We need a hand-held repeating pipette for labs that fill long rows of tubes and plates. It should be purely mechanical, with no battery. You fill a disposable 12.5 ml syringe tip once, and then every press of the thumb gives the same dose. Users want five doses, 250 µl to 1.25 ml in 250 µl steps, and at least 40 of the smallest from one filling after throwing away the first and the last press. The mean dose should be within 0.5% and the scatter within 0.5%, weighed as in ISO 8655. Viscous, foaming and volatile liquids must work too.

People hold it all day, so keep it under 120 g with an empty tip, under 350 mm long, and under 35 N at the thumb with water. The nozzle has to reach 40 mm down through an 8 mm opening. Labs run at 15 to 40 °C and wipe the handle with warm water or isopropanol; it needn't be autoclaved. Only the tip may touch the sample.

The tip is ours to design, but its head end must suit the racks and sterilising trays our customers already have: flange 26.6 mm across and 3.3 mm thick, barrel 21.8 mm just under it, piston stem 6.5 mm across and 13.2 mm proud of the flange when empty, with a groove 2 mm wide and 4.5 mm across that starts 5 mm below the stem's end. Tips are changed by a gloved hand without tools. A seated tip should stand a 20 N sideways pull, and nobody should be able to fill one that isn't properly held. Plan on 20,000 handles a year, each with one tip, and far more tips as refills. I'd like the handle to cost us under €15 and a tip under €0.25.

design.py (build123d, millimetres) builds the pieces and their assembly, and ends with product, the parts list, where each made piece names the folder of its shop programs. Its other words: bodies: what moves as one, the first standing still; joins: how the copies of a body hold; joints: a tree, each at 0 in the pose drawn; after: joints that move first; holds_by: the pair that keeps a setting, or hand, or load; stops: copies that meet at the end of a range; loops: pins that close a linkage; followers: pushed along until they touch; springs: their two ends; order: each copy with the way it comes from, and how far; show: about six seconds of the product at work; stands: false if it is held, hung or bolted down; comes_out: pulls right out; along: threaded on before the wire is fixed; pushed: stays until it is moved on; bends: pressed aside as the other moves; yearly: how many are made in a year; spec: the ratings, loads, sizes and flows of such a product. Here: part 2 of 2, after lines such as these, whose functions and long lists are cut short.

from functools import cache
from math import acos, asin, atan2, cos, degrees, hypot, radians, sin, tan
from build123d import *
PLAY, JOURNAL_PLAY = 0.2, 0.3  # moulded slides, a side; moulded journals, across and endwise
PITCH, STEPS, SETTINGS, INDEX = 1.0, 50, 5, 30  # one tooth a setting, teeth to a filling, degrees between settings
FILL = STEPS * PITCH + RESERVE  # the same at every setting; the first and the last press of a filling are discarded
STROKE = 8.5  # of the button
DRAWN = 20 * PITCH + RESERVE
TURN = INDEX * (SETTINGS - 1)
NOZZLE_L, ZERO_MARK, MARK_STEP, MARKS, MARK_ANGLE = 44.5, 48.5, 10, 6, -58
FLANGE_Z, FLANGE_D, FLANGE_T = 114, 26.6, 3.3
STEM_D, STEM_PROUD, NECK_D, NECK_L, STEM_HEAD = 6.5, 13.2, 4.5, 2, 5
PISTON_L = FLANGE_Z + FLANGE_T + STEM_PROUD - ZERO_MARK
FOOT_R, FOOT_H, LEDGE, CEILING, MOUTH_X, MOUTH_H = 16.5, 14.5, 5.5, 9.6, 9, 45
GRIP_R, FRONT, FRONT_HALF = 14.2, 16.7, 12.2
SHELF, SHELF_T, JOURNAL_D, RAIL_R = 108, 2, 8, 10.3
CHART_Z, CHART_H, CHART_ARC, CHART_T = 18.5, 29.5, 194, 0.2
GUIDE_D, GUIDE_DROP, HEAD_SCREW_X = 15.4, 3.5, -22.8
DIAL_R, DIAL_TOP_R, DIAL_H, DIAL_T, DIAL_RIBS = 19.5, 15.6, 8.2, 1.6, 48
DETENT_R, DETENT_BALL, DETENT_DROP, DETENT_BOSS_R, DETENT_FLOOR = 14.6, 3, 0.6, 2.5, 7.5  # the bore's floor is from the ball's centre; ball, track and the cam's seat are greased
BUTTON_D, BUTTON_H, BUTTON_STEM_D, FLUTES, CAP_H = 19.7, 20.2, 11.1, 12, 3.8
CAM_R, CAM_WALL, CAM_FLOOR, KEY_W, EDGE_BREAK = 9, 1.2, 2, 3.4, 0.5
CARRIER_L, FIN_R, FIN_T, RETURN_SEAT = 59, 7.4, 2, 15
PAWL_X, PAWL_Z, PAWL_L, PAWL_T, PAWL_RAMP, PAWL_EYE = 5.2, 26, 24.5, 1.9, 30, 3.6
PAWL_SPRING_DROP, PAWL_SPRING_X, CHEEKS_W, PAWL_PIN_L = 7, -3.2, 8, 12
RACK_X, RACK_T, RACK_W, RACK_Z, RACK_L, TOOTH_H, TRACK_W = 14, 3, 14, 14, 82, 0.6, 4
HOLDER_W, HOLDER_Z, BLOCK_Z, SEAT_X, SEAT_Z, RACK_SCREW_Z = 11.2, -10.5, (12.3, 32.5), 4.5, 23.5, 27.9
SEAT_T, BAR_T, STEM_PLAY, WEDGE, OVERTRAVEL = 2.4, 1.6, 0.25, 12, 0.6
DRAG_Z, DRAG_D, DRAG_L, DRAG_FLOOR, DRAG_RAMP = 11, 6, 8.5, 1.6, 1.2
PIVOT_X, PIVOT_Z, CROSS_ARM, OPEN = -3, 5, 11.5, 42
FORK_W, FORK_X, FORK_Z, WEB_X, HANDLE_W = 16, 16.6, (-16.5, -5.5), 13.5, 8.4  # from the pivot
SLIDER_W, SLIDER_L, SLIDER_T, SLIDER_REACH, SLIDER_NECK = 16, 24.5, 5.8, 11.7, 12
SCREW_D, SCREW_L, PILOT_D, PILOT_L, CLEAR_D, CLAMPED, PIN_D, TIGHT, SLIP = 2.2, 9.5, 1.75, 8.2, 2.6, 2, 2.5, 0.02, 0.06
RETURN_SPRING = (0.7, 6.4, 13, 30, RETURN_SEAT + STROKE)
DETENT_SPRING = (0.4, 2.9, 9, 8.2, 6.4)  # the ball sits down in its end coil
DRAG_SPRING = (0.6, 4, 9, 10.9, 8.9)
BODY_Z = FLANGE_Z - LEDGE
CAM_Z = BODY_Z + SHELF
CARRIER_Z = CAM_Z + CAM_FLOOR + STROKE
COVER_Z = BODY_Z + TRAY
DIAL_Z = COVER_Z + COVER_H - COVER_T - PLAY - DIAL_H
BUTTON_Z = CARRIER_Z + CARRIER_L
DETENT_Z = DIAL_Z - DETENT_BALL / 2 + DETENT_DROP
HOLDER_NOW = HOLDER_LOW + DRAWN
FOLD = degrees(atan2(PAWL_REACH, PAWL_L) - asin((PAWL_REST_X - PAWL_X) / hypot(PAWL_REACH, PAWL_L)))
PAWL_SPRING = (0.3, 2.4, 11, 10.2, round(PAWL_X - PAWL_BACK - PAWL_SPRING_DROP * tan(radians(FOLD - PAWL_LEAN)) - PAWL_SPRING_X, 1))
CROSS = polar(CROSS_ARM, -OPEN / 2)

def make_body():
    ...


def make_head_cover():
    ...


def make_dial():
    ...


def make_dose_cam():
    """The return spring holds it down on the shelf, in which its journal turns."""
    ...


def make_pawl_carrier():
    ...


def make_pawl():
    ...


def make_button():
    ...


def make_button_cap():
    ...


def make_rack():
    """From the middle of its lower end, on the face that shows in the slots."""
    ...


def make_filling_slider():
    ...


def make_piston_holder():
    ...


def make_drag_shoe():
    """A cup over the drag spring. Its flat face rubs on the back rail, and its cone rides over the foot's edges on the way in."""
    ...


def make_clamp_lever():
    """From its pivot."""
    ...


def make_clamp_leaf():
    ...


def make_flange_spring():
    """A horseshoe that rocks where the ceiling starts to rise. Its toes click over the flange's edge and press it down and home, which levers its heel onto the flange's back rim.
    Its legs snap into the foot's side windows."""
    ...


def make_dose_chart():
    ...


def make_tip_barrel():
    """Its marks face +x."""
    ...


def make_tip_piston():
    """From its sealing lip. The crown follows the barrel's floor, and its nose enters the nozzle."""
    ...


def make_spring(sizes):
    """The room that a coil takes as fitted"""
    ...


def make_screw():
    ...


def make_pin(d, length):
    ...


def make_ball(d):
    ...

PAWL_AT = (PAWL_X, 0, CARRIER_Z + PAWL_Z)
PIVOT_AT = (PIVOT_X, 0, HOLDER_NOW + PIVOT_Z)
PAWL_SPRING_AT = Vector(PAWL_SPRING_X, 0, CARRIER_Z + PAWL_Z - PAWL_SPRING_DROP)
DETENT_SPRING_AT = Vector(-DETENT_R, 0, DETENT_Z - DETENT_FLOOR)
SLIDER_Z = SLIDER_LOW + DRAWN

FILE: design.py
if __name__ == "__main__":
    screw, lever_pin = make_screw(), make_pin(PIN_D, FORK_W)
    along_x, along_y, flipped = Rot(Y=90), Rot(X=90), Rot(X=180)
    assembly = Compound(children=[
        Pos(Z=BODY_Z) * make_body(),  # Body-1
        Pos(Z=BODY_Z + CHART_Z) * make_dose_chart(),  # Dose chart-1
        Pos(Z=BODY_Z + CEILING) * make_flange_spring(),  # Flange spring-1
        Pos(Z=COVER_Z) * make_head_cover(),  # Head cover-1
        Pos(HEAD_SCREW_X, 0, COVER_Z - CLAMPED) * flipped * screw,  # Screw-1
        Pos(Z=DIAL_Z) * make_dial(),  # Dial-1
        Pos(Z=CAM_Z) * make_dose_cam(),  # Dose cam-1
        Pos(-DETENT_R, 0, DETENT_Z) * make_ball(DETENT_BALL),  # Detent ball-1
        Pos(DETENT_SPRING_AT) * make_spring(DETENT_SPRING),  # Detent spring-1
        Pos(Z=CAM_Z + CAM_FLOOR) * make_spring(RETURN_SPRING),  # Return spring-1
        Pos(Z=CARRIER_Z) * make_pawl_carrier(),  # Pawl carrier-1
        Pos(PAWL_AT) * Rot(Y=FOLD) * along_y * Pos(Z=-PAWL_T / 2) * make_pawl(),  # Pawl-1
        Pos(PAWL_AT) * along_y * Pos(Z=-PAWL_PIN_L / 2) * make_pin(PIN_D, PAWL_PIN_L),  # Pawl pin-1
        Pos(PAWL_SPRING_AT) * along_x * make_spring(PAWL_SPRING),  # Pawl spring-1
        Pos(Z=BUTTON_Z) * make_button(),  # Button-1
        Pos(Z=BUTTON_Z + CLAMPED) * screw,  # Screw-2
        Pos(Z=BUTTON_Z + BUTTON_H) * make_button_cap(),  # Button cap-1
        Pos(Z=HOLDER_NOW) * make_piston_holder(),  # Piston holder-1
        Pos(Z=HOLDER_NOW) * make_clamp_leaf(),  # Clamp leaf-1
        Pos(RACK_X, 0, HOLDER_NOW + RACK_Z) * make_rack(),  # Rack-1
        Pos(SEAT_X - SEAT_T, 0, HOLDER_NOW + RACK_SCREW_Z) * Rot(Y=-90) * screw,  # Screw-3
        Pos(-RAIL_R, 0, HOLDER_NOW + DRAG_Z) * along_x * make_drag_shoe(),  # Drag shoe-1
        Pos(DRAG_FLOOR - RAIL_R, 0, HOLDER_NOW + DRAG_Z) * along_x * make_spring(DRAG_SPRING),  # Drag spring-1
        Pos(FRONT + PLAY, 0, SLIDER_Z) * make_filling_slider(),  # Filling slider-1
        Pos(PIVOT_AT) * make_clamp_lever(),  # Clamp lever-1
        Pos(PIVOT_AT) * along_y * Pos(Z=-FORK_W / 2) * lever_pin,  # Lever pin-1
        Pos(PIVOT_AT) * along_y * Pos(CROSS.X, CROSS.Y, -FORK_W / 2) * lever_pin,  # Cross pin-1
        Rot(Z=MARK_ANGLE) * make_tip_barrel(),  # Tip barrel-1
        Pos(Z=HOLDER_NOW - PISTON_L) * make_tip_piston(),  # Tip piston-1
    ])

GREY, BLUE = "#cdd5d8 plastic", "#12143f plastic"
POM, STRIP, WIRE = "acetal (POM)", "stainless spring steel 301", "stainless steel 304"
MADE = {
    "Body": ("PP", GREY), "Head cover": ("PP", GREY), "Button": (POM, GREY), "Button cap": (POM, BLUE), "Dial": (POM, BLUE),
    "Dose cam": (POM, BLUE), "Drag shoe": (POM, BLUE), "Pawl carrier": ("PBT-GF30", BLUE), "Pawl": ("stainless steel 420", "stainless steel"),
    "Rack": ("PBT-GF30", BLUE), "Filling slider": ("ABS", BLUE), "Piston holder": (POM, BLUE), "Clamp lever": (POM, BLUE),
    "Clamp leaf": (STRIP, "stainless steel"), "Flange spring": (STRIP, "stainless steel"), "Dose chart": ("PET", "#4a66a8 plastic"),
    "Return spring": (WIRE, "stainless steel"), "Pawl spring": (WIRE, "stainless steel"), "Detent spring": (WIRE, "stainless steel"), "Drag spring": (WIRE, "stainless steel"),
    "Tip barrel": ("PP medical", "clear"), "Tip piston": ("HDPE", "#d8dcda plastic"),
}
BOUGHT = {"Screw": "TAPPING 2.2x9.5", "Detent ball": "BALL 3", "Pawl pin": "ISO2338 2.5x12",
          "Lever pin": "centre-grooved pin ISO 8742 2.5x16", "Cross pin": "coiled spring pin ISO 8751 2.5x16"}
MORE = {"Clamp leaf": {"flexible": True}, "Flange spring": {"flexible": True}, "Dose chart": {"flexible": True}}
X, Y, Z = [1, 0, 0], [0, 1, 0], [0, 0, 1]
BACK, BELOW = [-1, 0, 0], [0, 0, -1]
TIP_OUT, BARREL_AT = 30, [0, 0, FLANGE_Z - 20]
THUMB_RIDGE, LEVER_END = [FRONT + SLIDER_REACH - 3, 0, SLIDER_Z - 2], Vector(PIVOT_AT) + Vector(28, 0, -27)
DRAG = [["Tip piston-1", "Tip barrel-1"], ["Drag shoe-1", "Body-1"], "Drag spring-1"]
CATCH = [["Flange spring-1", "Tip barrel-1"], ["Tip barrel-1", "Body-1"], "Flange spring-1"]
FULL, DOSE = FILL - DRAWN, SETTINGS * PITCH
PRESS = [[0, 0], [0.1, 5.8], [STROKE - PITCH, 12.4], [STROKE - PITCH + 0.1, 23], [STROKE - 0.1, 23], [STROKE, 28]]  # at setting 1


def put(copy, way, travel):
    return {"put": copy if isinstance(copy, list) else [copy], "from": way, "travel": travel}


product = {
    "name": "Manual stepper pipette with 12.5 ml syringe tip",
    "yearly": 20000,  # handles; tips are used once and made in far greater numbers
    "pieces": {**{name: {"folder": name.lower().replace(" ", "_"), "material": material, "finish": finish, **MORE.get(name, {})} for name, (material, finish) in MADE.items()},
               **{name: {"bought": part, "material": WIRE, "finish": "stainless steel"} for name, part in BOUGHT.items()}},
    "bodies": {
        "frame": ["Body-1"],
        "dial": ["Dial-1", "Dose cam-1"],
        "detent": ["Detent ball-1"],
        "button": ["Button-1", "Button cap-1", "Screw-2", "Pawl carrier-1", "Pawl pin-1", "Pawl spring-1"],
        "pawl": ["Pawl-1"],
        # The drag shoe gives on its spring
        "carriage": ["Piston holder-1", "Clamp leaf-1", "Rack-1", "Screw-3", "Drag shoe-1", "Drag spring-1", "Filling slider-1", "Lever pin-1"],
        "lever": ["Clamp lever-1", "Cross pin-1"],
        "barrel": ["Tip barrel-1"],
        "piston": ["Tip piston-1"],
    },
    # The chart is self-adhesive film; the lever's pins hold by their grooves or their own spring
    "joins": [["Head cover-1", "Body-1", "snap"], ["Flange spring-1", "Body-1", "snap"], ["Dose chart-1", "Body-1", "glue"], ["Button cap-1", "Button-1", "snap"],
              ["Filling slider-1", "Rack-1", "snap"], ["Lever pin-1", "Piston holder-1", "press"], ["Cross pin-1", "Clamp lever-1", "press"]],
    "joints": [
        {"name": "dial", "type": "hinge", "on": "frame", "moves": "dial", "at": [0, 0, DIAL_Z], "axis": Z, "range": [0, TURN], "holds_by": ["Detent ball-1", "Dial-1"]},
        {"name": "detent", "type": "slide", "on": "frame", "moves": "detent", "at": [-DETENT_R, 0, DETENT_Z], "axis": Z, "range": [-DETENT_DROP - 0.1, 0]},
        {"name": "button", "type": "slide", "on": "frame", "moves": "button", "at": [0, 0, BUTTON_Z], "axis": BELOW, "range": [0, STROKE]},
        {"name": "pawl", "type": "hinge", "on": "button", "moves": "pawl", "at": PAWL_AT, "axis": [0, -1, 0], "range": [-0.5, FOLD]},
        # The drag shoe holds too, and alone without a tip
        {"name": "fill", "type": "slide", "on": "frame", "moves": "carriage", "at": [0, 0, HOLDER_NOW], "axis": Z, "range": [-DRAWN, FULL], "holds_by": ["Tip piston-1", "Tip barrel-1"]},
        {"name": "lever", "type": "hinge", "on": "carriage", "moves": "lever", "at": PIVOT_AT, "axis": [0, -1, 0], "range": [0, OPEN], "after": {"fill": -DRAWN}, "holds_by": ["Clamp leaf-1", "Cross pin-1"]},
        # Barrel and piston come out as one; the lever's pad locks the stem in
        {"name": "tip", "type": "slide", "on": "frame", "moves": "barrel", "at": [0, 0, FLANGE_Z], "axis": X, "range": [0, TIP_OUT], "comes_out": True, "after": {"fill": -DRAWN, "lever": OPEN}, "holds_by": ["Flange spring-1", "Tip barrel-1"]},
        {"name": "stem", "type": "slide", "on": "carriage", "moves": "piston", "at": [0, 0, HOLDER_NOW - STEM_HEAD], "axis": X, "range": [0, TIP_OUT], "comes_out": True, "after": {"fill": -DRAWN, "lever": OPEN}},
    ],
    "stops": [{"joint": "button", "at": STROKE, "between": ["Pawl carrier-1", "Dose cam-1"]}, {"joint": "button", "at": 0, "between": ["Pawl carrier-1", "Head cover-1"]},
              *[{"joint": "fill", "at": at, "between": ["Filling slider-1", "Body-1"]} for at in (-DRAWN, FULL)],
              *[{"joint": "dial", "at": at, "between": ["Dial-1", "Body-1"]} for at in (0, TURN)],
              {"joint": "lever", "at": 0, "between": ["Clamp lever-1", "Tip piston-1"]}, {"joint": "lever", "at": OPEN, "between": ["Clamp lever-1", "Piston holder-1"]}],
    "followers": [{"joint": "detent", "between": ["Detent ball-1", "Dial-1"], "toward": 1},
                  {"joint": "pawl", "between": ["Pawl-1", "Dose cam-1", "Rack-1"], "toward": 1},
                  {"joint": "fill", "between": ["Rack-1", "Pawl-1"], "pushed": True}],
    # The piston slides in the barrel's bore
    "loops": [{"between": ["barrel", "piston"], "type": "slot", "at": [0, 0, HOLDER_NOW - PISTON_L], "axis": Y, "along": Z}],
    "bends": [["Clamp leaf-1", "Cross pin-1"], ["Flange spring-1", "Tip barrel-1"]],
    "springs": [{"copy": "Return spring-1", "from": ["dial", [0, 0, CAM_Z + CAM_FLOOR]], "to": ["button", [0, 0, CARRIER_Z + RETURN_SEAT]]},
                {"copy": "Pawl spring-1", "from": ["button", PAWL_SPRING_AT], "to": ["pawl", PAWL_SPRING_AT + Vector(PAWL_SPRING[4], 0, 0)]},
                {"copy": "Detent spring-1", "from": ["frame", DETENT_SPRING_AT], "to": ["detent", DETENT_SPRING_AT + Vector(0, 0, DETENT_SPRING[4])]}],
    "order": [
        {"put": ["Body-1"]},
        {"group": "piston", "steps": [{"put": ["Piston holder-1"]}, put("Clamp leaf-1", X, 15), put("Rack-1", X, 15), put("Screw-3", BACK, 25), put("Clamp lever-1", X, 25),
                                      put(["Lever pin-1", "Cross pin-1"], Y, 20), put("Drag spring-1", BACK, 15), put("Drag shoe-1", BACK, 12)]},
        put("@piston", BELOW, 140), put("Filling slider-1", X, 15), put("Dose cam-1", Z, 75), put("Return spring-1", Z, 75),
        {"group": "carrier", "steps": [{"put": ["Pawl carrier-1"]}, put("Pawl spring-1", X, 15), put("Pawl-1", X, 12), put("Pawl pin-1", Y, 14)]}, put("@carrier", Z, 70),
        put("Detent spring-1", Z, 20), put("Detent ball-1", Z, 12), put("Dial-1", Z, 15), put("Head cover-1", Z, 20), put("Screw-1", BELOW, 15),
        put("Button-1", Z, 10), put("Screw-2", Z, 30), put("Button cap-1", Z, 8), put("Flange spring-1", X, 30), put("Dose chart-1", BACK, 20),
        # The tip goes in with the slider down and the lever open
        {"group": "tip", "steps": [{"put": ["Tip barrel-1"]}, put("Tip piston-1", Z, 55)]}, put("@tip", X, 35),
    ],
    "show": [{"move": {"dial": TURN}, "seconds": 0.8}, {"move": {"fill": FULL}, "seconds": 1.2},
             *[step for k in (1, 2, 3, 4) for step in ({"move": {"button": STROKE - DOSE}, "seconds": 0.2, "steady": True},
                                                       {"move": {"button": STROKE, "fill": FULL - k * DOSE}, "seconds": 0.4, "steady": True},
                                                       {"move": {"button": 0}, "seconds": 0.4})]],
    "stands": False,
    "spec": {
        "size": [None, None, 310], "grams": 105,
        "wetted": ["Tip barrel-1", "Tip piston-1"], "meets": ["water", "ethanol"], "range_c": [15, 40],
        "work": [{"drive": "button", "by": "finger", "out": "fill", "travel": PITCH, "newtons": 10}],  # at setting 1
        "flows": [{"of": "water", "bar": 0.7, "in": [0, 0, 1], "out": [0, 0, ZERO_MARK + DRAWN / 2], "bore": 1.2}],
        "loads": [{"on": "Button cap-1", "newtons": 30, "way": BELOW}, {"joint": "fill", "newtons": 25}, {"joint": "lever", "newtons": 15}, {"in": "Tip barrel-1", "bar": 0.7}],
        "acts": [
            {"act": "lower the slider", "joint": "fill", "from": 0, "to": -DRAWN, "grip": "Filling slider-1", "at": THUMB_RIDGE, "hold": "Body-1", "by": DRAG,
             "curve": [[0, 0], [-0.3, 11], [-1, 8.5], [0.2 - DRAWN, 8.5], [-DRAWN, 15]], "source": "worked"},
            {"act": "open the clamp lever", "joint": "lever", "from": 0, "to": OPEN, "grip": "Clamp lever-1", "at": LEVER_END, "hold": "Body-1", "by": [["Clamp leaf-1", "Cross pin-1"]],
             "curve": [[0, 0], [0.5, 7.5], [6, 6.5], [14, 3.5], [24, 0], [30, -1], [41, 0], [OPEN, 3]], "source": "worked"},
            {"act": "take the tip out", "joint": "tip", "from": 0, "to": TIP_OUT, "grip": "Tip barrel-1", "at": BARREL_AT, "hold": "Body-1", "by": CATCH,
             "curve": [[0, 0], [0.1, 25], [0.5, 12], [1.2, 12], [2, 7], [11, 7], [12.5, 0], [TIP_OUT, 0]], "source": "worked"},
            {"act": "put a tip in", "joint": "tip", "from": TIP_OUT, "to": 0, "grip": "Tip barrel-1", "at": BARREL_AT, "hold": "Body-1", "by": CATCH,
             "curve": [[TIP_OUT, 0], [13.3, 0], [12.2, 12], [11, 8], [2, 8], [1.2, 14], [0.4, 12], [0.1, 5], [0, 10]], "source": "worked"},
            {"act": "close the clamp lever", "joint": "lever", "from": OPEN, "to": 0, "grip": "Clamp lever-1", "at": LEVER_END, "hold": "Body-1", "by": [["Clamp leaf-1", "Cross pin-1"]],
             "curve": [[OPEN, 0], [41, 2.3], [28, 5.5], [16, 2.3], [8, -0.3], [1, -2], [0, 2]], "source": "worked"},
            {"act": "knob detent", "joint": "dial", "from": INDEX, "to": 0, "grip": "Dial-1", "at": [(DIAL_R + DIAL_TOP_R) / 2, 0, DIAL_Z + DIAL_H / 2], "hold": "Body-1",
             "by": ["Detent spring-1", ["Detent ball-1", "Dial-1"], "grease"], "curve": [[INDEX, 0], [29.5, 42], [28, 49], [25, 16], [5, 16], [2, -10], [0, 0]], "source": "worked"},
            {"act": "fill the tip", "joint": "fill", "from": -DRAWN, "to": FULL, "grip": "Filling slider-1", "at": THUMB_RIDGE, "hold": "Body-1", "by": [*DRAG, "suction"],
             "curve": [[-DRAWN, 0], [0.3 - DRAWN, 12], [1 - DRAWN, 10], [FULL - 0.2, 10], [FULL, 15]], "source": "worked"},
            *[{"act": act, "joint": "button", "from": 0, "to": STROKE, "grip": "Button cap-1", "at": [0, 0, BUTTON_Z + BUTTON_H + CAP_H], "hold": "Body-1",
               "by": ["Return spring-1", *DRAG, "back pressure"], "curve": PRESS, "source": "worked"} for act in ("prime over the supply vessel", "press for a dose")],
            {"act": "empty the tip", "joint": "fill", "from": FULL, "to": -DRAWN, "grip": "Filling slider-1", "at": THUMB_RIDGE, "hold": "Body-1", "by": [*DRAG, "back pressure"],
             "curve": [[FULL, 0], [FULL - 0.3, 12], [FULL - 1, 10], [0.2 - DRAWN, 10], [-DRAWN, 15]], "source": "worked"},
        ],
    },
}
